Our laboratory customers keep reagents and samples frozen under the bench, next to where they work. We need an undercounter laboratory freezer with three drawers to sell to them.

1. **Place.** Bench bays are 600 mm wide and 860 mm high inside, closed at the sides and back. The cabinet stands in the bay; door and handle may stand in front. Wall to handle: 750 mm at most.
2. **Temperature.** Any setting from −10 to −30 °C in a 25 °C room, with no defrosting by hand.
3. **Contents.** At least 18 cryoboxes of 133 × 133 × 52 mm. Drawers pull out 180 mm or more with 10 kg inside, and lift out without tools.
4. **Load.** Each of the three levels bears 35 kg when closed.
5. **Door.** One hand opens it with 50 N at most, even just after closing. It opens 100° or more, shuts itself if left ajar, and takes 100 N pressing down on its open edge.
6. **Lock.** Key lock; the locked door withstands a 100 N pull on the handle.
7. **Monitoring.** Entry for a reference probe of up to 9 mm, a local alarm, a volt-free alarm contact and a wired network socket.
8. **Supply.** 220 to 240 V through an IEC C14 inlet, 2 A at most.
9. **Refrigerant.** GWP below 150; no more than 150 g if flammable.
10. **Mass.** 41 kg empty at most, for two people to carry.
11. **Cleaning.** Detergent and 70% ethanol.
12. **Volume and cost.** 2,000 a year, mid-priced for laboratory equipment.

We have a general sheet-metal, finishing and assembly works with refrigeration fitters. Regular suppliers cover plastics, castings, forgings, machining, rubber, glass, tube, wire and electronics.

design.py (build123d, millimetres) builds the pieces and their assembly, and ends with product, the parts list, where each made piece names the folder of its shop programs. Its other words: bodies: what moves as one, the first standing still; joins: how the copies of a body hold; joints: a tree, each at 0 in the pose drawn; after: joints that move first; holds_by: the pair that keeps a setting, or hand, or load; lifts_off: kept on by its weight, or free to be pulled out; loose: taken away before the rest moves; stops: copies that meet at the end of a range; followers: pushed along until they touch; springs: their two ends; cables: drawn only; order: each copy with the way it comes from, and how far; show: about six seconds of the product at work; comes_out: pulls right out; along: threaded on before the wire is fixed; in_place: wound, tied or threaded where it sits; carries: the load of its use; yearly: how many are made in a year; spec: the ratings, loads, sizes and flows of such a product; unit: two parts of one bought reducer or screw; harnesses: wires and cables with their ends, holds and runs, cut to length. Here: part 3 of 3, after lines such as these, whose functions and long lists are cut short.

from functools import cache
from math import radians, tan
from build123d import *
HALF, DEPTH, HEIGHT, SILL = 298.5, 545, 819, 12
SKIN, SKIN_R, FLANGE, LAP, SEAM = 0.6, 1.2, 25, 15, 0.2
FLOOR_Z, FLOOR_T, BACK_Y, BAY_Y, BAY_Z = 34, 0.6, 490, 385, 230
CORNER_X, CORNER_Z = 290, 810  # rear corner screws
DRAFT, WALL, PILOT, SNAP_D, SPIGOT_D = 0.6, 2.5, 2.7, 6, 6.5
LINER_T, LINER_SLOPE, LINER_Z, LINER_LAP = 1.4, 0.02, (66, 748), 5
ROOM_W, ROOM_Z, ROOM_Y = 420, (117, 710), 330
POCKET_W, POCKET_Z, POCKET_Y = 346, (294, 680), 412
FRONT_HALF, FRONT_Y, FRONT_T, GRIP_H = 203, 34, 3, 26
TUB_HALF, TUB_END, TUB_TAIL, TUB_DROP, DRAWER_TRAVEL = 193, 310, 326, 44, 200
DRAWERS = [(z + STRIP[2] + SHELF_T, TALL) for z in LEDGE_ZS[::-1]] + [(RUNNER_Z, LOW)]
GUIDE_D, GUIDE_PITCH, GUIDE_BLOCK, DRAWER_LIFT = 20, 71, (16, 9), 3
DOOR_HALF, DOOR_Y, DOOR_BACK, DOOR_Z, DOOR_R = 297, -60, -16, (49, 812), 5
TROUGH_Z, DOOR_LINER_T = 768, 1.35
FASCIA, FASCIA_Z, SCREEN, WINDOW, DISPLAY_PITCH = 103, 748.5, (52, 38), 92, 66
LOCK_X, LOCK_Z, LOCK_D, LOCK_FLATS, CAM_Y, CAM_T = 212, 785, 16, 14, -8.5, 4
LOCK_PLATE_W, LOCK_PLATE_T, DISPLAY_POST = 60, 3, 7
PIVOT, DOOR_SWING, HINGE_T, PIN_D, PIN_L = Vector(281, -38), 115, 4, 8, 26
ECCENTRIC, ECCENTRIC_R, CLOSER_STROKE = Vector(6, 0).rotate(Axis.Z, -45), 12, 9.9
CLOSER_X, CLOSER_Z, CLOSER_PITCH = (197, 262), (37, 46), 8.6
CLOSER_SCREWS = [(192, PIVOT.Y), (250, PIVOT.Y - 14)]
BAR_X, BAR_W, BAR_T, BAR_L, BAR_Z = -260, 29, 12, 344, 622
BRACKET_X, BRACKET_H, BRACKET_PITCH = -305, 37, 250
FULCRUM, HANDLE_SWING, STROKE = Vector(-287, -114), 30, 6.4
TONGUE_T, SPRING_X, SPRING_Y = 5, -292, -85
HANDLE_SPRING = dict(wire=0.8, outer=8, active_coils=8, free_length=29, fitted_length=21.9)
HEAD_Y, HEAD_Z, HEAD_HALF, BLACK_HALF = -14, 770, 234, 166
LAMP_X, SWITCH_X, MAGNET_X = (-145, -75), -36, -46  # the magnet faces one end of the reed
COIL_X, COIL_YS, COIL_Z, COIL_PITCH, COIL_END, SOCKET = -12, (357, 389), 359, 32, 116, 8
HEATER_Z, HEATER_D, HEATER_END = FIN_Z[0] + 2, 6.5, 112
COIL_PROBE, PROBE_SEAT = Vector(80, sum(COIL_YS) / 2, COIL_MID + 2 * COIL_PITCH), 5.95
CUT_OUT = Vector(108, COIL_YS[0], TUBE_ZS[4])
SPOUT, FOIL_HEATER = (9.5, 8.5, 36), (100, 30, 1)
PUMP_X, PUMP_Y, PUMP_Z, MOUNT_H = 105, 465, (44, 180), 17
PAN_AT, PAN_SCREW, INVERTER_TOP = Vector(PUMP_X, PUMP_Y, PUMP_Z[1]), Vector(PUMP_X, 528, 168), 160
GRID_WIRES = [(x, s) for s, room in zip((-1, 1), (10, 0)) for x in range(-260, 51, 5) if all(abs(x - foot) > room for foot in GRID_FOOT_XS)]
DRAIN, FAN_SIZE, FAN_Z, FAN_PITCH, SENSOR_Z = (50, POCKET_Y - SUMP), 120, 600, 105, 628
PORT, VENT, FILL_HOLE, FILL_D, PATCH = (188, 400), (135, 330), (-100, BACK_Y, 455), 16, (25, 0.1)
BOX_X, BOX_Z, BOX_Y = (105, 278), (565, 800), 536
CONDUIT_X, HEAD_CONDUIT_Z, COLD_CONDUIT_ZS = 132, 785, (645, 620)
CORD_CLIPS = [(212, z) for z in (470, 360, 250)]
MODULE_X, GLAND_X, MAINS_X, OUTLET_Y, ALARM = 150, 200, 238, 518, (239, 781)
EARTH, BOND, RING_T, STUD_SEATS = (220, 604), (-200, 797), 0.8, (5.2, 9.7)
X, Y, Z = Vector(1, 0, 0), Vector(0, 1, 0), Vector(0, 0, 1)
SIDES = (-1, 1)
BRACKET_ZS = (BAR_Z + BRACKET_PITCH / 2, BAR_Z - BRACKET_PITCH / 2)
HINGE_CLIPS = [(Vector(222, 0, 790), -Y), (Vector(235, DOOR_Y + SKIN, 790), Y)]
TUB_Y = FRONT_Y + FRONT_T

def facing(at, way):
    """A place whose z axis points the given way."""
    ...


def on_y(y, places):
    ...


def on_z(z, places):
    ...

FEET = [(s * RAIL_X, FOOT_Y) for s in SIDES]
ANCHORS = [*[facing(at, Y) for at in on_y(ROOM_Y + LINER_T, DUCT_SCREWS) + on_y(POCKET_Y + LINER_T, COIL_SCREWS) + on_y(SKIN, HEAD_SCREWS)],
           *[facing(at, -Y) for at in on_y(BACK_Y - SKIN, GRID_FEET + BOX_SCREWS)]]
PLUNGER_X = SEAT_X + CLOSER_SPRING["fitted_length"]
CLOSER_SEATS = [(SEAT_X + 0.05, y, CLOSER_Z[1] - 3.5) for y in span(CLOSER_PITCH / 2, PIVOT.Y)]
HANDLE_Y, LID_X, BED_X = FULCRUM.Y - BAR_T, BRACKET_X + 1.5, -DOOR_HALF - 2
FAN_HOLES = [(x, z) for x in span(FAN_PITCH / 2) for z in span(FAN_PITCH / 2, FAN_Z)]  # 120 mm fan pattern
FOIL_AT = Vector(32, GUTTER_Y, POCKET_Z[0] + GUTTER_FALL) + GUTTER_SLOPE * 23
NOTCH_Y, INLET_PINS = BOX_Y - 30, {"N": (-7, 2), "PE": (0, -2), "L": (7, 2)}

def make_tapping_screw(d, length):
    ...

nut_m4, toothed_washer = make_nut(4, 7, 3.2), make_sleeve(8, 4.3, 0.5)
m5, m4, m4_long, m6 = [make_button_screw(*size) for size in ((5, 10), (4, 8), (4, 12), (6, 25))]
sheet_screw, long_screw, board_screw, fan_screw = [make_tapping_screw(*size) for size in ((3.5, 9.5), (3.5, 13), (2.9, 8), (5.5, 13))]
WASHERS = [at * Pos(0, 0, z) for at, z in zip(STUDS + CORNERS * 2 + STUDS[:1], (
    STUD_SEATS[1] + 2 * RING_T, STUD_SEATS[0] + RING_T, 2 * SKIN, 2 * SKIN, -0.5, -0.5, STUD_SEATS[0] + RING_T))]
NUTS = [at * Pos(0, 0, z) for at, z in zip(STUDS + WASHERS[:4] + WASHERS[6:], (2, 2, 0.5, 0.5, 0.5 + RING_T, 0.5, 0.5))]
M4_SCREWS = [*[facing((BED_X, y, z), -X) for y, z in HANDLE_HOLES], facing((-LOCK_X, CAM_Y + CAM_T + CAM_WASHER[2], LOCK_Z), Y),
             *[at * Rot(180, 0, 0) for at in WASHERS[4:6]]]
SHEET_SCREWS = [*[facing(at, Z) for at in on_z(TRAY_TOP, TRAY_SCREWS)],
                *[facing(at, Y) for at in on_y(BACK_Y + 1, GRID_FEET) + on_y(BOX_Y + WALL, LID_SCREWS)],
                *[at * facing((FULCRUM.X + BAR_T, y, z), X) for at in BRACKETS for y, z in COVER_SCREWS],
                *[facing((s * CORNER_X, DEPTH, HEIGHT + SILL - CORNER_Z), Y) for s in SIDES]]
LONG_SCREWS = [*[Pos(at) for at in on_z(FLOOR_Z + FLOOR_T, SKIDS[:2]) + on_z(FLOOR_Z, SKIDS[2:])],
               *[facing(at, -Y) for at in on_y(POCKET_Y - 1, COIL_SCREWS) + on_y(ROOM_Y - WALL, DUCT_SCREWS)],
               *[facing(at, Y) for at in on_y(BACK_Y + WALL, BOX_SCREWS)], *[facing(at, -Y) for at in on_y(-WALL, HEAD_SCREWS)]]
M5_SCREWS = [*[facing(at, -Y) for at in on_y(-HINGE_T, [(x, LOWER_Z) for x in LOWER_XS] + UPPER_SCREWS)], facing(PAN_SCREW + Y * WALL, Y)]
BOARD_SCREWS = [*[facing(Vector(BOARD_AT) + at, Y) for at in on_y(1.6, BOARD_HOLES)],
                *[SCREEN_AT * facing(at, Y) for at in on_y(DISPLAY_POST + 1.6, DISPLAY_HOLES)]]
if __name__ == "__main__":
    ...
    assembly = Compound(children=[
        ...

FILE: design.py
        *[at * toothed_washer for at in WASHERS],  # Toothed washer
        *[at * nut_m4 for at in NUTS],  # Earth nut
        *[at * sheet_screw for at in SHEET_SCREWS],  # Sheet screw
        *[at * long_screw for at in LONG_SCREWS],  # Long screw
        *[facing(at, -Z) * make_tapping_screw(3.5, 19) for at in on_z(CLOSER_Z[1] - WALL, CLOSER_SCREWS)],  # Stop screw
        *[at * board_screw for at in BOARD_SCREWS],  # Board screw
        *[facing(at, -Y) * fan_screw for at in on_y(ROOM_Y - WALL, FAN_HOLES)],  # Fan screw
        *[at * m5 for at in M5_SCREWS],  # Screw M5
        *[at * m4 for at in M4_SCREWS],  # Screw M4
        *[facing((BAR_X + BAR_W / 2, FULCRUM.Y + TONGUE_T, z), Y) * m4_long for z in BRACKET_ZS],  # Bar screw
    ])


# ---------------------------------------------------------------- product
def copies(name, last, first=1):
    return [f"{name}-{n}" for n in range(first, last + 1)]


def made(material, finish, *names):
    return {name: {"folder": name.lower().replace(" ", "_"), "material": material, "finish": finish} for name in names}


def bought(what, finish, material, grams, **more):
    return {"bought": what, "finish": finish, "material": material, "grams": grams, **more}


def thread(male, d, pitch, start, end):
    return [{"male": male, "d": d, "pitch": pitch, "from": start, "to": end}]


def to_one(kind, base, *others):
    return [[other, base, kind] for other in others]


def in_pairs(kind, firsts, seconds):
    return [[a, b, kind] for a, b in zip(firsts, seconds)]


def put(way, travel, *names):
    return {"put": list(names), "from": way, "travel": travel}


def group(name, first, *steps):
    return {"group": name, "steps": [{"put": [first]}, *steps]}


def socket(ref, **more):
    return {"board": "Main board-1", "ref": ref, **more}


def lead(on, at, out):
    return {"on": on, "by": "lead", "at": at, "out": out}


def earth_ring(out, seat=0, on="Earth stud-1", at=EARTH):
    """The supply's earth has the first seat and a nut of its own."""
    return {"on": on, "by": "ring M4", "at": (at[0], BACK_Y + STUD_SEATS[seat], at[1]), "out": out.normalized(), "row": Y}


def inline(by, at, out, mates, **more):
    return {"by": by, "at": at, "out": out, "mates": mates, **more}


def taped(on, at, along):
    return {"by": "tape", "on": on, "at": at, "along": along}


def sealed(conduit, z, front=POCKET_Y):
    return {name: {"by": "glue", "on": conduit, "at": (CONDUIT_X, y, z - 4.5), "along": Y} for name, y in (("outer", BACK_Y + 1), ("inner", front + 1))}


def act(name, joint, grip, at, by, *curve):
    return {"act": name, "joint": joint, "from": curve[0][0], "to": curve[-1][0], "grip": grip, "at": at, "hold": "Floor-1",
            "by": by, "curve": curve, "source": "worked"}


SERIAL, DOOR_PLUG = [("+5V", "red"), ("GND", "black"), ("TX", "white"), ("RX", "yellow")], (150, -48, TROUGH_Z + 8)
HEATER_PLUG = (154, 398, 565)
# Units in the cold room, each on a plug of its own: place of the plug, its colour, nets with their colours, amps
COLD_UNITS = {"Fan": ((84, 385, 650), "black", [("+5V", "red"), ("FAN", "blue")], 0.5),
              "Air probe": ((84, 385, 632), "white", [("AIR", "white"), ("GND", "black")], 0),
              "Coil probe": ((84, 385, 614), "red", [("COIL", "yellow"), ("GND", "black")], 0)}
PAINT, WHITE, BLACK = "#e4e5e7 paint", "#e4e5e7 plastic", "black plastic"
TUBS, FRONTS = copies("Drawer tub", 2) + ["Low drawer tub-1"], copies("Drawer front", 2) + ["Low drawer front-1"]
SLIDES, STRIPS = ["top drawer", "middle drawer", "low drawer"], copies("Shelf strip", 4)
GASKETS, WIRES = copies("Side gasket", 2) + copies("Cross gasket", 2), copies("Condenser wire", len(GRID_WIRES))
CHANNELS, SHELF_PEGS = copies("Side channel", 2) + copies("Cross channel", 2), copies("Shelf stop", 4)
LEFT_GUIDES, RIGHT_GUIDES = copies("Left drawer guide", 3), copies("Right drawer guide", 3)
SLEEVES = ["Head conduit-1", *copies("Cold conduit", 2), "Port tube-1", "Vent tube-1"]
CIRCUIT = ["Compressor-1", "Condenser tube-1", "Frame loop-1", "Liquid line-1", "Drier-1", "Capillary-1", "Reducer-1", "Inlet pipe-1",
           *[f"{name}-{n}" for n in range(1, 7) for name in ("Hairpin", "Return bend")],
           "Accumulator-1", "Outlet pipe-1", "Coupling-1", "Suction line-1", "Suction loop-1", "Compressor-1"]
OPEN = {"door": DOOR_SWING}
GRASP, KEYWAY = (BAR_X + BAR_W / 2, FULCRUM.Y, BAR_Z), (-LOCK_X, DOOR_Y - 2.5, LOCK_Z)

product = {
    "name": "Undercounter laboratory freezer, 59 L, -35 C",
    "yearly": 2000,
    "pieces": {
        **made("steel DC01", PAINT, "Side wall", "Top", "Plinth"),  # the gasket's magnet needs steel
        **made("aluminium 3003-H14", PAINT, "Door skin"),
        **made("galvanised steel DX51D", "zinc steel", "Floor", "Back", "Base rail", "Compressor tray"),
        **made("mild steel S235", "zinc steel", "Hinge plate"),
        **made("aluminium 6063-T6", "aluminium", "Handle plate"),
        **made("free-cutting steel 11SMnPb30", "zinc steel", "Striker"),
        **made("structural steel S355", "zinc steel", "Lock plate", "Lock cam"),
        **made("mild steel S235", "blackened steel", "Lower hinge", "Upper hinge"),
        **made("structural steel S355", "blackened steel", "Door stop"),
        **made("alloy steel 42CrMo4", "blackened steel", "Closer cam"),
        **made("stainless steel 420", "stainless steel", "Hinge pin"),
        **made("zinc", PAINT, "Handle bracket", "Pusher"),
        **made("mild steel S235", "black paint", "Condenser tube", "Condenser wire", "Condenser bracket", "Frame loop"),
        **made("copper", "copper", "Hairpin", "Return bend", "Inlet pipe", "Outlet pipe", "Suction line", "Suction loop", "Capillary", "Liquid line"),
        **made("aluminium 3003-H14", "aluminium", "Fin pack", "Coil bracket", "Gutter", "Spout"),
        **made("aluminium 6063-T6", PAINT, "Handle bar"),
        **made("stainless steel 304", "stainless steel", "Handle spring"),
        **made("spring steel", "blackened steel", "Closer spring"),
        **made("foam", "#e6d9a0 plastic", "Cabinet foam", "Door foam"),  # rigid polyurethane of 40 g a litre
        **made("HIPS", WHITE, "Liner", "Door liner", "Air duct", "Grip rail", "Side channel", "Cross channel"),
        **made("PS", "clear", "Drawer tub", "Drawer front", "Low drawer tub", "Low drawer front"),
        **made("ABS", WHITE, "Head panel", "Hinge cover", "Hole cover", "Bottom cap", "Top cap", "Cap cover", "Display pocket",
               "Bracket cover", "Dowel"),
        **made("PA6-GF30", WHITE, "Handle lever", "Closer housing", "Left drawer guide", "Right drawer guide", "Shelf stop", "Skid"),
        **made("acetal (POM)", WHITE, "Closer plunger"),
        **made("PC", BLACK, "Fascia", "Head cover"),
        **made("PP", BLACK, "Water pan"),
        **made("ABS V0", "grey plastic", "Control box", "Box lid"),
        **made("PVC", "grey plastic", "Head conduit", "Cold conduit", "Port tube", "Vent tube", "Drain tube"),
        **made("TPE", "#d8d9db plastic", "Side gasket", "Cross gasket", "Port plug"),
        **made("FR4", "green plastic", "Main board"),
        "Compressor": bought("variable-speed hermetic compressor R600a 11 cm3, 4500 rpm, 230 V 110 W with drop-in inverter and overload protector",
                             "black paint", "steel", 5500, threads=thread(False, 5, 0.8, PAN_SCREW, PAN_SCREW - Y * 12)),
        "Rubber mount": bought("compressor grommet 24 x 17", "black rubber", "rubber", 7),
        "Mount sleeve": bought("steel sleeve 11 x 6.4 x 17 for a compressor grommet", "zinc steel", "steel", 8),
        "Cam washer": bought("large washer ISO 7093 M4, 12 x 1", "zinc steel", "steel", 0.8),
        "Lever pin": bought("half-length taper grooved pin DIN 1472 5 x 36", "zinc steel", "steel", 5.5),
        "Lock blank": bought("snap-in plug for a double-D hole 16 x 14", WHITE, "PA6", 1),
        "Drain valve": bought("duckbill drain valve for a 12 mm tube", "black rubber", "rubber EPDM", 2),
        "Vent valve": bought("flanged duckbill check valve for a 10 mm bore, opens at 1 mbar", "black rubber", "silicone", 1),
        "Foil patch": bought("self-adhesive aluminium foil disc 25", "aluminium", "aluminium", 0.1),
        "Shelf": bought("composite panel 6 mm, 0.5 mm lacquered aluminium skins on polyethylene, cut to shape", PAINT, "aluminium", 784),
        "Shelf strip": bought("self-adhesive rubber strip 4 x 1 x 260", "grey rubber", "rubber EPDM", 1.2),
        "Drier": bought("copper filter drier 16 x 80, molecular sieve", "copper", "copper", 20),
        "Accumulator": bought("copper suction accumulator 20 x 92", "copper", "copper", 30),
        "Reducer": bought("brass press-ring tube coupling 6.5 to 1.8", "brass", "brass", 6),
        "Coupling": bought("brass press-ring tube coupling 6.5 to 8", "brass", "brass", 8),
        "Defrost heater": bought("aluminium tube defrost heater 230 V 100 W", "aluminium", "aluminium", 50),
        "Gutter heater": bought("self-adhesive foil heater 100 x 30, 230 V 10 W, double insulated", "aluminium", "aluminium", 6),
        "Thermal cut-out": bought("sealed clip-on defrost thermostat, opens at 25 C, with thermal fuse 72 C, 250 V 5 A", WHITE, "PBT", 10),
        "Fan": bought("low-temperature fan 120 x 25, 5 V 2.5 W", BLACK, "PBT", 110),
        "Fan rotor": bought("low-temperature fan 120 x 25, 5 V 2.5 W", BLACK, "PBT", 50),
        "Probe": bought("NTC 10k temperature sensor 6 x 30 with leads", BLACK, "PVC", 3),
        "Clip": bought("self-adhesive cable clip 6 mm", WHITE, "PA6", 0.4),
        "Small clip": bought("self-adhesive cable clip 3.4 mm", WHITE, "PA6", 0.4),
        "Lamp": bought("self-adhesive LED lamp module 5 V 1 W with leads", "clear", "PC", 8),
        "Door switch": bought("self-adhesive reed sensor with leads", WHITE, "ABS", 3),
        "Display": bought("2.4 inch capacitive touch display module, serial, 5 V 0.6 W, with leads", "#4a4c4e plastic", "glass", 45),
        "Network module": bought("slide-in logger module, serial to LAN, WiFi and USB, 5 V 0.8 W", BLACK, "ABS", 30),
        "Mains inlet": bought("slide-in mains inlet IEC C14 250 V 10 A with ceramic fuse 5 x 20 T4A H, breaks 1500 A", BLACK, "PA6", 18),
        "Lock body": bought("cam lock M16 x 44, 90 degrees, with two keys", "chrome", "zinc", 32, threads=thread(True, LOCK_D, 1, (0, 0, 0), (0, 44, 0))),
        "Lock plug": bought("cam lock M16 x 44, 90 degrees, with two keys", "chrome", "zinc", 30, threads=thread(False, 4, 0.7, (0, 55.4, 0), (0, 45.5, 0))),
        "Lock nut": bought("thin nut M16x1 for cam lock", "zinc steel", "steel", 4, threads=thread(False, LOCK_D, 1, (0, 0, 0), (0, 0, 4))),
        "Foot": bought("levelling foot M8 x 40, 22 across", BLACK, "steel", 16, threads=thread(True, 8, 1.25, (0, 0, 12), (0, 0, 52))),
        "Weld nut": bought("weld nut DIN 929 M8", "steel", "mild steel", 6, threads=thread(False, 8, 1.25, (0, 0, -0.9), (0, 0, 6.5))),
        "Earth stud": bought("flanged earthing weld stud M4 x 17", "steel", "mild steel", 1, threads=thread(True, 4, 0.7, (0, 0, 2), (0, 0, 17))),
        "Side magnet": bought("flexible magnetic strip 9 x 3 x 685", BLACK, "ferrite magnet", 65),
        "Cross magnet": bought("flexible magnetic strip 9 x 3 x 552", BLACK, "ferrite magnet", 53),
        "Toothed washer": bought("serrated lock washer DIN 6798 A M4", "zinc steel", "spring steel", 0.1),
        "Mount washer": bought("large washer DIN 440 M6, 22 x 2", "zinc steel", "steel", 5),
        **{name: {"bought": size} for name, size in {  # machine screws without a toothed washer are set in thread-lock
            "Hinge nut": "CLINCH M5", "Tray nut": "CLINCH M6", "Earth nut": "ISO4032 M4", "Gland": "GLAND M12", "Gland nut": "ISO4035 M12x1.5",
            "Switch magnet": "MAGNET 10x3", "Striker screw": "ISO10642 M5x20", "Screw M5": "ISO7380 M5x10", "Screw M4": "ISO7380 M4x8",
            "Bar screw": "ISO7380 M4x12", "Mount screw": "ISO7380 M6x25", "Sheet screw": "TAPPING 3.5x9.5", "Long screw": "TAPPING 3.5x13",
            "Stop screw": "TAPPING 3.5x19", "Board screw": "TAPPING 2.9x8", "Fan screw": "TAPPING 5.5x13"}.items()},
    },
    "bodies": {
        "cabinet": ["Floor-1"],
        "door": ["Door skin-1", "Bottom cap-1", "Top cap-1", "Cap cover-1", "Handle plate-1", "Lock plate-1", "Display pocket-1", "Door liner-1", "Door foam-1",
                 "Switch magnet-1", "Small clip-2", "Fascia-1", "Display-1", "Lock body-1", "Lock nut-1", "Lock blank-1", "Door stop-1", "Closer housing-1",
                 *GASKETS, *CHANNELS, *copies("Foil patch", 5, 2), *copies("Board screw", 10, 7), *copies("Stop screw", 2), *copies("Sheet screw", 16, 13), *copies("Screw M4", 4),
                 *[f"{name}-{n}" for n in (1, 2) for name in ("Side magnet", "Cross magnet", "Closer spring", "Handle bracket", "Bracket cover", "Lever pin", "Handle spring")]],
        "handle": ["Handle bar-1", *copies("Handle lever", 2), *copies("Bar screw", 2)],
        "lock": ["Lock plug-1", "Lock cam-1", "Cam washer-1", "Screw M4-5"],
        "plunger": ["Closer plunger-1"], "fan": ["Fan rotor-1"], "port plug": ["Port plug-1"],
        **{f"{name.lower()} {n}": [f"{name}-{n}"] for name in ("Pusher", "Foot") for n in (1, 2)},
        **{name: list(parts) for name, *parts in zip(SLIDES, TUBS, FRONTS, copies("Grip rail", 3))},
    },
    "joins": [
        *to_one("weld", "Floor-1", *copies("Base rail", 2), "Back-1"),  # spot welds, which also earth the base
        *in_pairs("weld", copies("Weld nut", 2) + copies("Earth stud", 2), copies("Base rail", 2) + ["Back-1"] * 2),  # projection welds
        *to_one("weld", "Condenser tube-1", *WIRES, *copies("Condenser bracket", 4)),  # resistance welds
        # Inside the liner, where no flame may go, press couplings join the pipes cold; the others are brazed by torch
        *[[a, b, "crimp" if {a, b} & {"Reducer-1", "Coupling-1"} else "solder"] for a, b in zip(CIRCUIT, CIRCUIT[1:])],
        ["Defrost heater-1", "Fin pack-1", "snap"], ["Thermal cut-out-1", "Hairpin-1", "snap"],
        ["Probe-2", "Fin pack-1", "press"],  # the thin fins yield to a thumb
        ["Spout-1", "Gutter-1", "weld"],
        ["Capillary-1", "Suction line-1", "solder"],
        *in_pairs("press", copies("Hinge nut", 6), sorted(copies("Base rail", 2) * 3)),
        *to_one("press", "Compressor tray-1", *copies("Tray nut", 4)),
        *[[tube, plate, "press"] for tube in copies("Hairpin", 6) for plate in ("Fin pack-1", *copies("Coil bracket", 2))],  # slid in, then expanded
        *to_one("glue", "Cabinet foam-1", *copies("Side wall", 2), "Top-1", "Plinth-1", "Floor-1", "Back-1", "Liner-1", "Frame loop-1",
                "Suction line-1", "Drain tube-1", *SLEEVES, *copies("Hinge plate", 2), *copies("Dowel", len(ANCHORS)),
                *LEFT_GUIDES, *RIGHT_GUIDES, *SHELF_PEGS),  # the foam bonds as it rises
        # Until then adhesive tape holds these, and seals the liner's rim; pins of the foaming fixture stand in the hinge plates' peg holes
        *to_one("glue", "Liner-1", *copies("Dowel", 8), *LEFT_GUIDES, *RIGHT_GUIDES, *SHELF_PEGS, *copies("Side wall", 2), "Top-1", "Plinth-1"),
        *to_one("glue", "Top-1", *copies("Dowel", 11, 9), *copies("Hinge plate", 2)),
        *to_one("glue", "Back-1", *copies("Dowel", 17, 12), "Foil patch-1"),
        *to_one("glue", "Top cap-1", *copies("Foil patch", 5, 2)),
        *to_one("glue", "Door foam-1", "Door skin-1", "Bottom cap-1", "Top cap-1", "Handle plate-1", "Lock plate-1", "Display pocket-1", "Door liner-1"),
        *in_pairs("glue", ["Lamp-1", "Door switch-1", "Head cover-1", "Fascia-1", "Switch magnet-1", "Gutter heater-1", *copies("Clip", 4), *copies("Small clip", 2)],
                  ["Top-1", "Top-1", "Head panel-1", "Door skin-1", "Top cap-1", "Gutter-1", "Liner-1", *["Back-1"] * 3, "Top-1", "Door skin-1"]),  # adhesive tape
        ["Clip-1", "Probe-1", "clamp"],
        *in_pairs("glue", ["Hole cover-1", *STRIPS], ["Plinth-1", *sorted(copies("Shelf", 2) * 2)]),  # adhesive tape
        ["Gutter-1", "Liner-1", "glue"],  # sealant, round the spout and along the rear wall
        *in_pairs("press", copies("Hinge pin", 2), ["Lower hinge-1", "Upper hinge-1"]),
        *in_pairs("press", copies("Lever pin", 2), copies("Handle bracket", 2)),
        ["Vent valve-1", "Vent tube-1", "press"],
        ["Drain valve-1", "Drain tube-1", "press"],  # stretched over it
        *in_pairs("snap", ["Cap cover-1", "Lock blank-1", "Hinge cover-1"], ["Top cap-1", "Door skin-1", "Hinge plate-2"]),
        *[[side, cross, "weld"] for side in GASKETS[:2] for cross in GASKETS[2:]],  # hot-plate welds at the mitres
        *to_one("glue", "Door liner-1", *CHANNELS),  # solvent cement
        *in_pairs("snap", GASKETS, CHANNELS),
        *in_pairs("press", copies("Side magnet", 2) + copies("Cross magnet", 2), GASKETS),  # only slid in snugly, and shut in by the welded mitres
        *to_one("rests", "Liner-1", *STRIPS),
        *in_pairs("weld", FRONTS * 2, TUBS + copies("Grip rail", 3)),  # ultrasonic welds
    ],
    "joints": [
        # Let go, the door shuts itself from below 90 degrees, and friction keeps it open beyond 100
        {"name": "door", "type": "hinge", "on": "cabinet", "moves": "door", "at": PIVOT + Z * DOOR_Z[0], "axis": Z, "range": [0, DOOR_SWING], "holds_by": "hand"},
        {"name": "lock", "type": "hinge", "on": "door", "moves": "lock", "at": (-LOCK_X, DOOR_Y, LOCK_Z), "axis": -Y, "range": [0, 90],
         "holds_by": ["Lock plug-1", "Lock body-1"]},
        {"name": "handle", "type": "hinge", "on": "door", "moves": "handle", "at": FULCRUM + Z * BAR_Z, "axis": -Z, "range": [0, HANDLE_SWING],
         "after": {"door": 1}},  # the pushers themselves drive the door ajar, by 5 mm
        *[{"name": f"pusher {n}", "type": "slide", "on": "door", "moves": f"pusher {n}", "at": (BED_X - 2, DOOR_Y, z), "axis": Y, "range": [0, STROKE]}
          for n, z in enumerate(BRACKET_ZS, 1)],
        {"name": "plunger", "type": "slide", "on": "door", "moves": "plunger", "at": (PLUNGER_X, PIVOT.Y, CLOSER_SEATS[0][2]), "axis": -X, "range": [0, CLOSER_STROKE]},
        *[{"name": name, "type": "slide", "on": "cabinet", "moves": name, "at": (0, TUB_Y, z), "axis": -Y, "range": [0, DRAWER_TRAVEL],
           "after": OPEN, "lifts_off": True} for name, (z, _) in zip(SLIDES, DRAWERS)],  # lifted at its stop, a drawer pulls right out
        {"name": "fan", "type": "hinge", "on": "cabinet", "moves": "fan", "at": (0, ROOM_Y + 15, FAN_Z), "axis": Y},
        {"name": "port plug", "type": "slide", "on": "cabinet", "moves": "port plug", "at": (PORT[0], BACK_Y, PORT[1]), "axis": Y, "range": [0, 15], "loose": True},
        *[{"name": f"foot {n}", "type": "screw", "on": "cabinet", "moves": f"foot {n}", "at": (*at, FLOOR_Z - 5), "axis": -Z, "pitch": 1.25,
           "range": [0, 22 * 360], "comes_out": True} for n, at in enumerate(FEET, 1)],
    ],
    "stops": [
        {"joint": "door", "at": 0, "between": ["Side gasket-1", "Side wall-1"]},
        {"joint": "door", "at": DOOR_SWING, "between": ["Door stop-1", "Closer cam-1"]},
        *[{"joint": "handle", "at": at, "between": ["Handle lever-1", "Handle bracket-1"]} for at in (0, HANDLE_SWING)],
        *[{"joint": name, "at": at, "between": [parts[k], LEFT_GUIDES[k]]} for k, name in enumerate(SLIDES) for at, parts in ((0, FRONTS), (DRAWER_TRAVEL, TUBS))],
    ],
    "followers": [*[{"joint": f"pusher {n}", "between": [f"Pusher-{n}", f"Handle lever-{n}"], "toward": -1} for n in (1, 2)],
                  {"joint": "plunger", "between": ["Closer plunger-1", "Closer cam-1"], "toward": -1}],
    "springs": [*[{"copy": f"Handle spring-{n}", "from": [f"pusher {n}", (SPRING_X, SPRING_Y, z)],
                   "to": ["door", (SPRING_X, SPRING_Y + HANDLE_SPRING["fitted_length"], z)]} for n, z in enumerate(BRACKET_ZS, 1)],
                *[{"copy": f"Closer spring-{n}", "from": ["door", at], "to": ["plunger", (PLUNGER_X, *at[1:])]} for n, at in enumerate(CLOSER_SEATS, 1)]],
    "order": [
        {"put": ["Floor-1"]}, put(-Z, 30, *copies("Base rail", 2)), put(-Z, 30, *copies("Weld nut", 2)), put(Y, 4, *copies("Hinge nut", 6)),
        put(-Z, 40, *copies("Skid", 4)), put(Z, 30, *copies("Long screw", 4)), put(Z, 50, "Frame loop-1"),
        group("pipes", "Suction line-1", put(X, 30, "Capillary-1")),
        group("liner", "Liner-1", *[put((s, LINER_SLOPE, 0), 30, *guides, *SHELF_PEGS[s > 0::2]) for s, guides in zip(SIDES, (LEFT_GUIDES, RIGHT_GUIDES))],
              put(Y, 30, *copies("Dowel", 8)), put(-X, 340, "@pipes")),
        put(-Y, 500, "@liner"), put(-Y, 30, "Plinth-1"),
        group("back", "Back-1", put(Y, 20, *copies("Earth stud", 2)), put(-Y, 30, *copies("Dowel", 17, 12))), put(Y, 150, "@back"),
        group("top", "Top-1", put(Y, 20, *copies("Hinge plate", 2), *copies("Dowel", 11, 9))), put(Z, 100, "@top"),
        put(-X, 50, "Side wall-1"), put(X, 50, "Side wall-2"),
        put(Y, 560, *SLEEVES), put(-Z, 80, "Drain tube-1"), {"put": ["Cabinet foam-1"], "in_place": "poured"},
        {"put": ["Drain valve-1"], "path": [-Z * 20, Y * 170]}, put(Y, 80, "Vent valve-1", "Foil patch-1", *copies("Sheet screw", 18, 17)),
        put(Y, 60, *copies("Earth nut", 2), *copies("Toothed washer", 6, 5)), put(Y, 20, *copies("Screw M4", 7, 6)),
        *[{"put": [name], "path": [-Y * 15, Vector(-20 * s, 0, -20), Y * 30]}
          for pair in (copies("Toothed washer", 4, 3), copies("Earth nut", 6, 5)) for name, s in zip(pair, SIDES)],
        put(Y, 60, "Toothed washer-2"), put(Y, 60, "Earth nut-4"),
        group("gutter", "Gutter-1", put(-Z, 10, "Spout-1"), put(-Z, 30, "Gutter heater-1")), {"put": ["@gutter"], "path": [Z * 40, -Y * 450]},
        group("evaporator", "Fin pack-1", put(-X, 20, "Coil bracket-1"), put(X, 20, "Coil bracket-2"), put(-X, 280, *copies("Hairpin", 6)),
              put(X, 30, *copies("Return bend", 6), "Inlet pipe-1"), put(-X, 20, "Accumulator-1"), {"put": ["Outlet pipe-1"], "path": [-X * 10, Y * 50]},
              put(-X, 20, "Reducer-1", "Coupling-1"), put(X, 70, "Probe-2")),
        {"put": ["@evaporator"], "path": [X * 19, -Y * 450]}, put(-Y, 90, *copies("Long screw", 8, 5)),
        {"put": ["Defrost heater-1"], "path": [-Z * 10, -Y * 450]}, put(-Y, 400, "Thermal cut-out-1"), put(Y, 100, "Drier-1"), put(Y, 140, "Liquid line-1"),
        group("compressor", "Compressor tray-1", put(-Z, 10, *copies("Tray nut", 4)), put(Z, 20, *copies("Rubber mount", 4)), put(Z, 30, "Compressor-1"),
              *[{"put": copies(name, 4)[k::2], "path": [Z * lift, Y * 50 * s]}
                for name, lift in (("Mount sleeve", 18), ("Mount washer", 5), ("Mount screw", 26)) for k, s in enumerate(SIDES)]),
        put(Y, 200, "@compressor"), {"put": copies("Sheet screw", 4), "path": [Z * 45, Y * 150]}, put(Y, 150, "Suction loop-1"),
        group("condenser", "Condenser tube-1", *[put(Y * s, 20, *[wire for wire, (_, side) in zip(WIRES, GRID_WIRES) if side == s]) for s in SIDES],
              put(-Y, 20, *copies("Condenser bracket", 4))),
        put(Y, 150, "@condenser"), put(Y, 60, *copies("Sheet screw", 8, 5)),  # then brazed, leak-tested, evacuated and charged
        group("air probe", "Clip-1", put((-LINER_SLOPE, 1, 0), 30, "Probe-1")), {"put": ["@air probe"], "path": [-X * 30, -Y * 300]},
        put(Y, 160, "Water pan-1"), put(Y, 30, "Screw M5-7"), put(Y, 80, *copies("Clip", 4, 2)),
        put(-Y, 20, "Lamp-1", "Door switch-1", "Small clip-1", "Hinge cover-1", "Hole cover-1"),
        put(-Y, 20, "Striker-1"), put(-Y, 25, "Striker screw-1"), put(-Z, 45, *copies("Foot", 2)),
        group("box", "Control box-1", put(-Z, 20, "Gland-1"), put(Z, 12, "Gland nut-1"), put(Y, 50, "Main board-1", "Mains inlet-1", "Network module-1"),
              put(Y, 50, *copies("Board screw", 6))),
        put(Y, 70, "@box"), put(Y, 60, *copies("Long screw", 14, 13)), put(Y, 60, "Toothed washer-7"), put(Y, 60, "Earth nut-7"),
        group("duct", "Air duct-1", put(Y, 30, "Fan-1", "Fan rotor-1"), put(-Y, 20, *copies("Fan screw", 4))),
        put(-Y, 400, "@duct"), put(-Y, 30, *copies("Long screw", 12, 9)),
        put(-Y, 30, "Head panel-1"), put(-Y, 25, *copies("Long screw", 17, 15)), put(-Y, 10, "Head cover-1"),
        *[step for n in (1, 2) for step in (group(f"shelf {n}", f"Shelf-{n}", put(-Z, 10, *STRIPS[2 * n - 2:2 * n])),
                                              {"put": [f"@shelf {n}"], "path": [Z * 9, -Y * 350]})],
        *[step for name, tub_name, front_name, rail in zip(SLIDES, TUBS, FRONTS, copies("Grip rail", 3)) for step in (
            group(name, tub_name, put(-Y, 40, front_name), put(-Y, 20, rail)), {"put": [f"@{name}"], "path": [-Y * 195, Z * (DRAWER_LIFT + 0.1), -Y * 150]})],
        group("door", "Door skin-1", put(-Z, 30, "Bottom cap-1"), put(Y, 60, "Handle plate-1", "Lock plate-1", "Display pocket-1"),
              group("top cap", "Top cap-1", put(-Z, 30, *copies("Foil patch", 5, 2))), put(Z, 80, "@top cap"),
              put(Y, 40, "Door liner-1"), {"put": ["Door foam-1"], "in_place": "poured"},  # poured just before the liner closes on it
              {"group": "gasket", "steps": [{"put": GASKETS[:2]}, put(Z, 750, *copies("Side magnet", 2)),
                                            *[step for n, s in enumerate(SIDES, 1) for step in (
                                                group(f"cross {n}", f"Cross gasket-{n}", put(X, 600, f"Cross magnet-{n}")), put(Z * s, 40, f"@cross {n}"))]]},
              put(Y, 40, *CHANNELS), put(Y, 30, "@gasket"), put(Z, 45, "Lock nut-1"), put(-Y, 60, "Lock body-1", "Lock plug-1"), put(-Y, 10, "Lock blank-1"),
              put(Y, 10, "Lock cam-1"), put(Y, 10, "Cam washer-1"), put(Y, 15, "Screw M4-5"), put(Z, 40, "Switch magnet-1", "Small clip-2"),
              group("display", "Fascia-1", put(Y, 20, "Display-1"), put(Y, 15, *copies("Board screw", 10, 7))), put(-Y, 30, "@display"),
              put(-X, 40, *copies("Handle bracket", 2)), put(-X, 20, *copies("Screw M4", 4)), put(X, 40, *copies("Handle lever", 2)),
              put(-Z, 45, *copies("Lever pin", 2)),
              *[step for n in (1, 2) for step in (group(f"pusher {n}", f"Pusher-{n}", put(Y, 15, f"Handle spring-{n}")), put(-X, 30, f"@pusher {n}"))],
              put(-X, 30, *copies("Bracket cover", 2)), put(X, 15, *copies("Sheet screw", 16, 13)),
              put(-Y, 20, "Handle bar-1"), put(Y, 15, *copies("Bar screw", 2)),
              group("closer", "Closer housing-1", put(Z, 15, "Closer plunger-1"), put(Z, 15, *copies("Closer spring", 2))),
              put(-Z, 20, "Door stop-1"), put(-Z, 20, "@closer"), put(-Z, 25, *copies("Stop screw", 2)),
              group("lower hinge", "Lower hinge-1", put(-Z, 35, "Hinge pin-1"), put(Z, 35, "Closer cam-1")), put(-Z, 45, "@lower hinge"),
              group("upper hinge", "Upper hinge-1", put(Z, 35, "Hinge pin-2")), put(Z, 70, "@upper hinge")),
        put(-Y, 60, "@door"), put(-Y, 12, *copies("Screw M5", 6)), put(Z, 20, "Cap cover-1"),
        put(Y, 20, "Toothed washer-1"), put(Y, 20, "Earth nut-3"), put(Y, 20, "Box lid-1"), put(Y, 20, *copies("Sheet screw", 12, 9), "Port plug-1"),
    ],

    "show": [{"move": {"handle": HANDLE_SWING, "door": 1}, "seconds": 0.5},
             {"move": {"door": DOOR_SWING, "handle": 0}, "seconds": 1.4}, {"light": True, "seconds": 0.3},
             {"move": {"middle drawer": DRAWER_TRAVEL}, "seconds": 1}, {"move": {"middle drawer": 0}, "seconds": 0.8},
             {"move": {"door": 0}, "seconds": 1.4}, {"move": {"lock": 90, "fan": 720}, "seconds": 0.6}],
    "harnesses": [
        {"name": "Mains", "after": "Long screw-14",
         "ends": {"inlet": {"on": "Mains inlet-1", "by": "spade 4.8", "at": (MAINS_X, OUTLET_Y, BOX_Z[0] + 23), "out": Z,
                            "pins": {pin: (MAINS_X + x, OUTLET_Y + y, BOX_Z[0] + 23) for pin, (x, y) in INLET_PINS.items()}},
                  "board": socket("J1", keyed="white housing"), "earth": earth_ring(X + Z)},
         "runs": [["inlet", 54, "board"], ["inlet", 45, "earth"]],
         "wires": [["L", "inlet.L", "board.1", "0.75 mm2 brown", 2], ["N", "inlet.N", "board.2", "0.75 mm2 blue", 2],
                   ["PE", "inlet.PE", "earth.1", "0.75 mm2 green-yellow"]]},
        {"name": "Compressor", "after": "Earth nut-7",
         "ends": {"motor": {"on": "Compressor-1", "by": "lead", "at": (CORD_CLIPS[0][0], PUMP_Y, INVERTER_TOP), "out": Z},
                  "strip": {"by": "strip", "at": (GLAND_X, OUTLET_Y, BOX_Z[0] + 15), "along": Z},
                  "board": socket("J2", keyed="black housing", fitted_in_place=True), "earth": earth_ring(Z - X, 1)},
         "holds": {"gland": {"by": "Gland-1", "at": (GLAND_X, OUTLET_Y, BOX_Z[0] - 12), "along": Z},
                   **{f"clip {n}": {"by": f"Clip-{n}", "at": (x, BACK_Y + 5, z), "along": Z} for n, (x, z) in enumerate(CORD_CLIPS, 2)}},
         "runs": [["motor", 102, "clip 4", 110.5, "clip 3", 110.5, "clip 2", 95, "gland", 27, "strip"], ["strip", 80, "board"], ["strip", 85, "earth"]],
         "cables": [{"kind": "3x0.75 cable", "d": 5.7, "from": "motor", "to": "strip",
                     "cores": [["PUMP", "1", "1", "brown", 1], ["N", "2", "2", "blue", 1], ["PE", "3", "3", "green-yellow", 0]]}],
         "wires": [["PUMP", "strip.1", "board.1", "0.75 mm2 brown", 1], ["N", "strip.2", "board.2", "0.75 mm2 blue", 1],
                   ["PE", "strip.3", "earth.1", "0.75 mm2 green-yellow"]]},
        {"name": "Heater", "after": "Earth nut-7",
         "ends": {"board": socket("J3", keyed="red housing", fitted_in_place=True), "earth": earth_ring(-X - Z * 0.3, 1),
                  "plug": inline("Mini-Fit 3", HEATER_PLUG, Z, "Defrost.plug", fitted_in_place=True)},
         "holds": sealed("Cold conduit-2", COLD_CONDUIT_ZS[1]),
         "runs": [["board", 88, (160, 528, 630), "outer", 78.5, "inner", 55, "plug"], ["earth", 95, "outer"]],
         "wires": [["HEAT", "board.1", "plug.1", "0.5 mm2 silicone brown", 0.5], ["N", "board.2", "plug.2", "0.5 mm2 silicone blue", 0.5],
                   ["PE", "earth.1", "plug.3", "0.5 mm2 silicone green-yellow"]]},
        {"name": "Defrost", "after": "Earth nut-7",  # the cut-out lies ahead of both heaters
         "ends": {"plug": inline("Mini-Fit 3", HEATER_PLUG, -Z, "Heater.plug"), "cut-out": lead("Thermal cut-out-1", CUT_OUT + (6, -14, 0), X),
                  "foil": lead("Gutter heater-1", FOIL_AT + (FOIL_HEATER[0] / 2, 0, -2), X),
                  **{end: lead("Defrost heater-1", (HEATER_END, y, HEATER_Z), X) for end, y in zip("ab", COIL_YS)}},
         "holds": {"upper": taped("Liner-1", (162.5, 390, 495), Z), "lower": taped("Liner-1", (163, 373, 385), Z),
                   "corner": taped("Liner-1", (163, 365, 325), Z)},
         "runs": [["plug", 65, "upper", 115, "lower"], ["upper", 85, "cut-out"], ["lower", 85, "a"], ["lower", 85, "b"], ["lower", 62, "corner", 104, (145, 353, 299), "foil"]],
         "wires": [[net, a, b, f"0.5 mm2 silicone {colour}", amps] for net, a, b, colour, amps in (
             ("HEAT", "plug.1", "cut-out.1", "brown", 0.5), ("SAFE", "cut-out.2", "a.1", "brown", 0.45), ("SAFE", "cut-out.2", "foil.1", "brown", 0.05),
             ("N", "plug.2", "b.1", "blue", 0.5), ("N", "b.1", "foil.2", "blue", 0.05), ("PE", "plug.3", "a.2", "green-yellow", 0))]},
        # Earths top and side walls through the corner screws' toothed washers; the door carries only the isolated 5 V
        {"name": "Bonding", "after": "Toothed washer-3",
         "ends": {"stud": earth_ring(-X, 0, "Earth stud-2", BOND),
                  "corner": {"on": "Screw M4-6", "by": "ring M4", "at": (-CORNER_X, DEPTH - 2 * SKIN - 0.5, CORNER_Z), "out": X, "row": -Y}},
         "runs": [["stud", 90, "corner"]],
         "wires": [["PE", "stud.1", "corner.1", "0.75 mm2 green-yellow"]]},
        {"name": "Cold room", "after": "Earth nut-7",
         "ends": {"board": socket("J5", fitted_in_place=True),
                  **{name: inline("JST SM 2", at, X, f"{name}.plug", keyed=f"{colour} housing") for name, (at, colour, *_) in COLD_UNITS.items()}},
         "holds": sealed("Cold conduit-1", COLD_CONDUIT_ZS[0]),
         "runs": [["board", 118, (148, 522, 685), "outer", 78.5, "inner"], *[["inner", 60, name] for name in COLD_UNITS]],
         "wires": [[net, f"board.{2 * k + n}", f"{name}.{n}", f"AWG26 {colour}", amps]
                   for k, (name, (*_, nets, amps)) in enumerate(COLD_UNITS.items()) for n, (net, colour) in enumerate(nets, 1)]},
        *[{"name": name, "after": "Earth nut-7", "runs": [run],
           "ends": {"plug": inline("JST SM 2", at, -X, f"Cold room.{name}", keyed=f"{key} housing"), "unit": unit},
           "wires": [[net, f"plug.{n}", f"unit.{n}", f"AWG26 {colour}", amps] for n, (net, colour) in enumerate(nets, 1)]}
          for (name, (at, key, nets, amps)), (unit, run) in zip(COLD_UNITS.items(), (
              (lead("Fan-1", (FAN_SIZE / 2, ROOM_Y + 15, FAN_Z + 45), X), ["plug", 130, (62, 370, 650), (95, 360, 648), "unit"]),
              (lead("Probe-1", (199.9, 255, SENSOR_Z), Y),
               {"via": ["plug", 275, (60, 385, 632), (60, 368, SENSOR_Z), (157, 368, SENSOR_Z), (157, 320, SENSOR_Z), (199, 320, SENSOR_Z), "unit"], "dressed": True}),
              (lead("Probe-2", COIL_PROBE + X * 30, X),
               {"via": ["plug", 197, (60, 385, 614), (60, 385, 595), (124, 383, 595), (124, COIL_PROBE.Y, COIL_PROBE.Z), "unit"], "dressed": True})))],
        {"name": "Head", "after": "Earth nut-7",
         "ends": {"board": socket("J4", fitted_in_place=True), "lamp": lead("Lamp-1", (LAMP_X[1], -4, HEAD_Z + 8), X),
                  "switch": lead("Door switch-1", (SWITCH_X + 14, -3, LOCK_Z + 5), X),
                  "door": {"by": "JST SM 4", "at": DOOR_PLUG, "out": X, "mates": "Display.plug", "body": "door", "after": "@door"}},
         "holds": {**sealed("Head conduit-1", HEAD_CONDUIT_Z + 2, 8), "root": taped("Top-1", (108, -2, 781), X), "tape": taped("Top-1", (40, -1.5, 783), X),
                   "fixed": {"by": "Small clip-1", "at": HINGE_CLIPS[0][0] - Y * 7, "along": X},
                   "moving": {"by": "Small clip-2", "at": HINGE_CLIPS[1][0] + Y * 7, "along": X, "after": "@door"}},
         "runs": [{"via": ["board", 80, (150, 524, 770), "outer", 482.5, "inner", 36, "root"], "cover": "grey sleeve"},
                  ["root", 70, "tape"], ["tape", 120, "lamp"], ["tape", 65, "switch"],
                  {"via": ["root", 158, (92, -5, 787), (115, -6, 792), "fixed", 128, (275, -30, 792), "moving", 80, "door"], "cover": "grey sleeve"}],
         "wires": [*[[net, f"board.{n}", f"door.{n}", f"AWG26 {colour}", 0.12] for n, (net, colour) in enumerate(SERIAL, 1)],
                   ["+5V", "board.5", "lamp.1", "AWG26 red", 0.2], ["LAMP", "board.6", "lamp.2", "AWG26 blue", 0.2],
                   ["DOOR", "board.7", "switch.1", "AWG26 grey"], ["GND", "board.8", "switch.2", "AWG26 black"]]},
        {"name": "Display", "after": "@display",
         "ends": {"display": lead("Display-1", (38, DOOR_Y + DISPLAY_POST + 4.5, FASCIA_Z + 31), X),
                  "plug": {"by": "JST SM 4", "at": DOOR_PLUG, "out": -X, "mates": "Head.door", "body": "door", "fitted_in_place": True}},
         "holds": {"tape": taped("Top cap-1", (95, -48, TROUGH_Z + 4), X)},
         "runs": [["display", 60, "tape", 45, "plug"]],
         "wires": [[net, f"display.{n}", f"plug.{n}", f"AWG26 {colour}", 0.12] for n, (net, colour) in enumerate(SERIAL, 1)]},
        {"name": "Network", "after": "Earth nut-7",
         "ends": {"board": socket("J6"), "module": lead("Network module-1", (MODULE_X, NOTCH_Y + 5, BOX_Z[0] + 30), Z)},
         "runs": [["board", 120, "module"]],
         "wires": [[net.replace("X", "X2"), f"board.{n}", f"module.{n}", f"AWG26 {colour}", 0.16] for n, (net, colour) in enumerate(SERIAL, 1)]},
    ],
    "carries": [{"on": [name], "newtons": 400} for name in ("Shelf-1", "Shelf-2", "Low drawer tub-1")],
    "spec": {
        "size": [HALF - BRACKET_X, DEPTH - HANDLE_Y, HEIGHT], "grams": 41000,  # the rated mass; as drawn it weighs 40.5 kg
        "volts": 230, "watts": 120, "hot": {"Defrost heater-1": 70},
        "wetted": [*TUBS, *copies("Shelf", 2), "Liner-1"], "meets": ["water", "ethanol"], "range_c": [-35, 35],
        "work": [{"drive": "handle", "by": "hand", "out": "pusher 1", "travel": 6, "newtons": 50}],
        "flows": [{"of": "water", "bar": 0, "in": (*DRAIN, POCKET_Z[0] + 1), "out": (*DRAIN, BAY_Z - 5), "bore": 6}],
        "acts": [
            act("unlock", "lock", "Lock plug-1", KEYWAY, ["a bought latch"], (90, 150), (80, 100), (0, 100)),
            act("pull handle", "handle", "Handle bar-1", GRASP, [*copies("Handle spring", 2), "suction"], (0, 7), (8, 35), (15, 12), (HANDLE_SWING, 13)),
            act("door", "door", "Handle bar-1", GRASP, [*copies("Closer spring", 2), "suction"], (0, 45), (1, 10), (3, 2), (90, 2), (DOOR_SWING, 1.5)),
            *[act(name, SLIDES[k], f"Grip rail-{k + 1}", (0, FRONT_Y, sum(DRAWERS[k]) - GRIP_H + 5), [[TUBS[k], bed]], (start, 4), (end, 3))
              for k, bed in enumerate(("Shelf-2", "Shelf-1", "Liner-1"))
              for name, start, end in (("drawer", 0, DRAWER_TRAVEL), ("push drawer in", DRAWER_TRAVEL, 0))],
            act("swing shut", "door", "Handle bar-1", GRASP, copies("Closer spring", 2), (DOOR_SWING, 0.5), (100, 0), (45, -0.8), (0, -0.4)),
            act("lock", "lock", "Lock plug-1", KEYWAY, ["a bought latch"], (0, 150), (10, 100), (90, 150)),
            act("pull port plug", "port plug", "Port plug-1", (PORT[0], BACK_Y + 10, PORT[1]), [["Port plug-1", "Port tube-1"]], (0, 45), (9, 3), (15, 0)),
        ],
    },
}
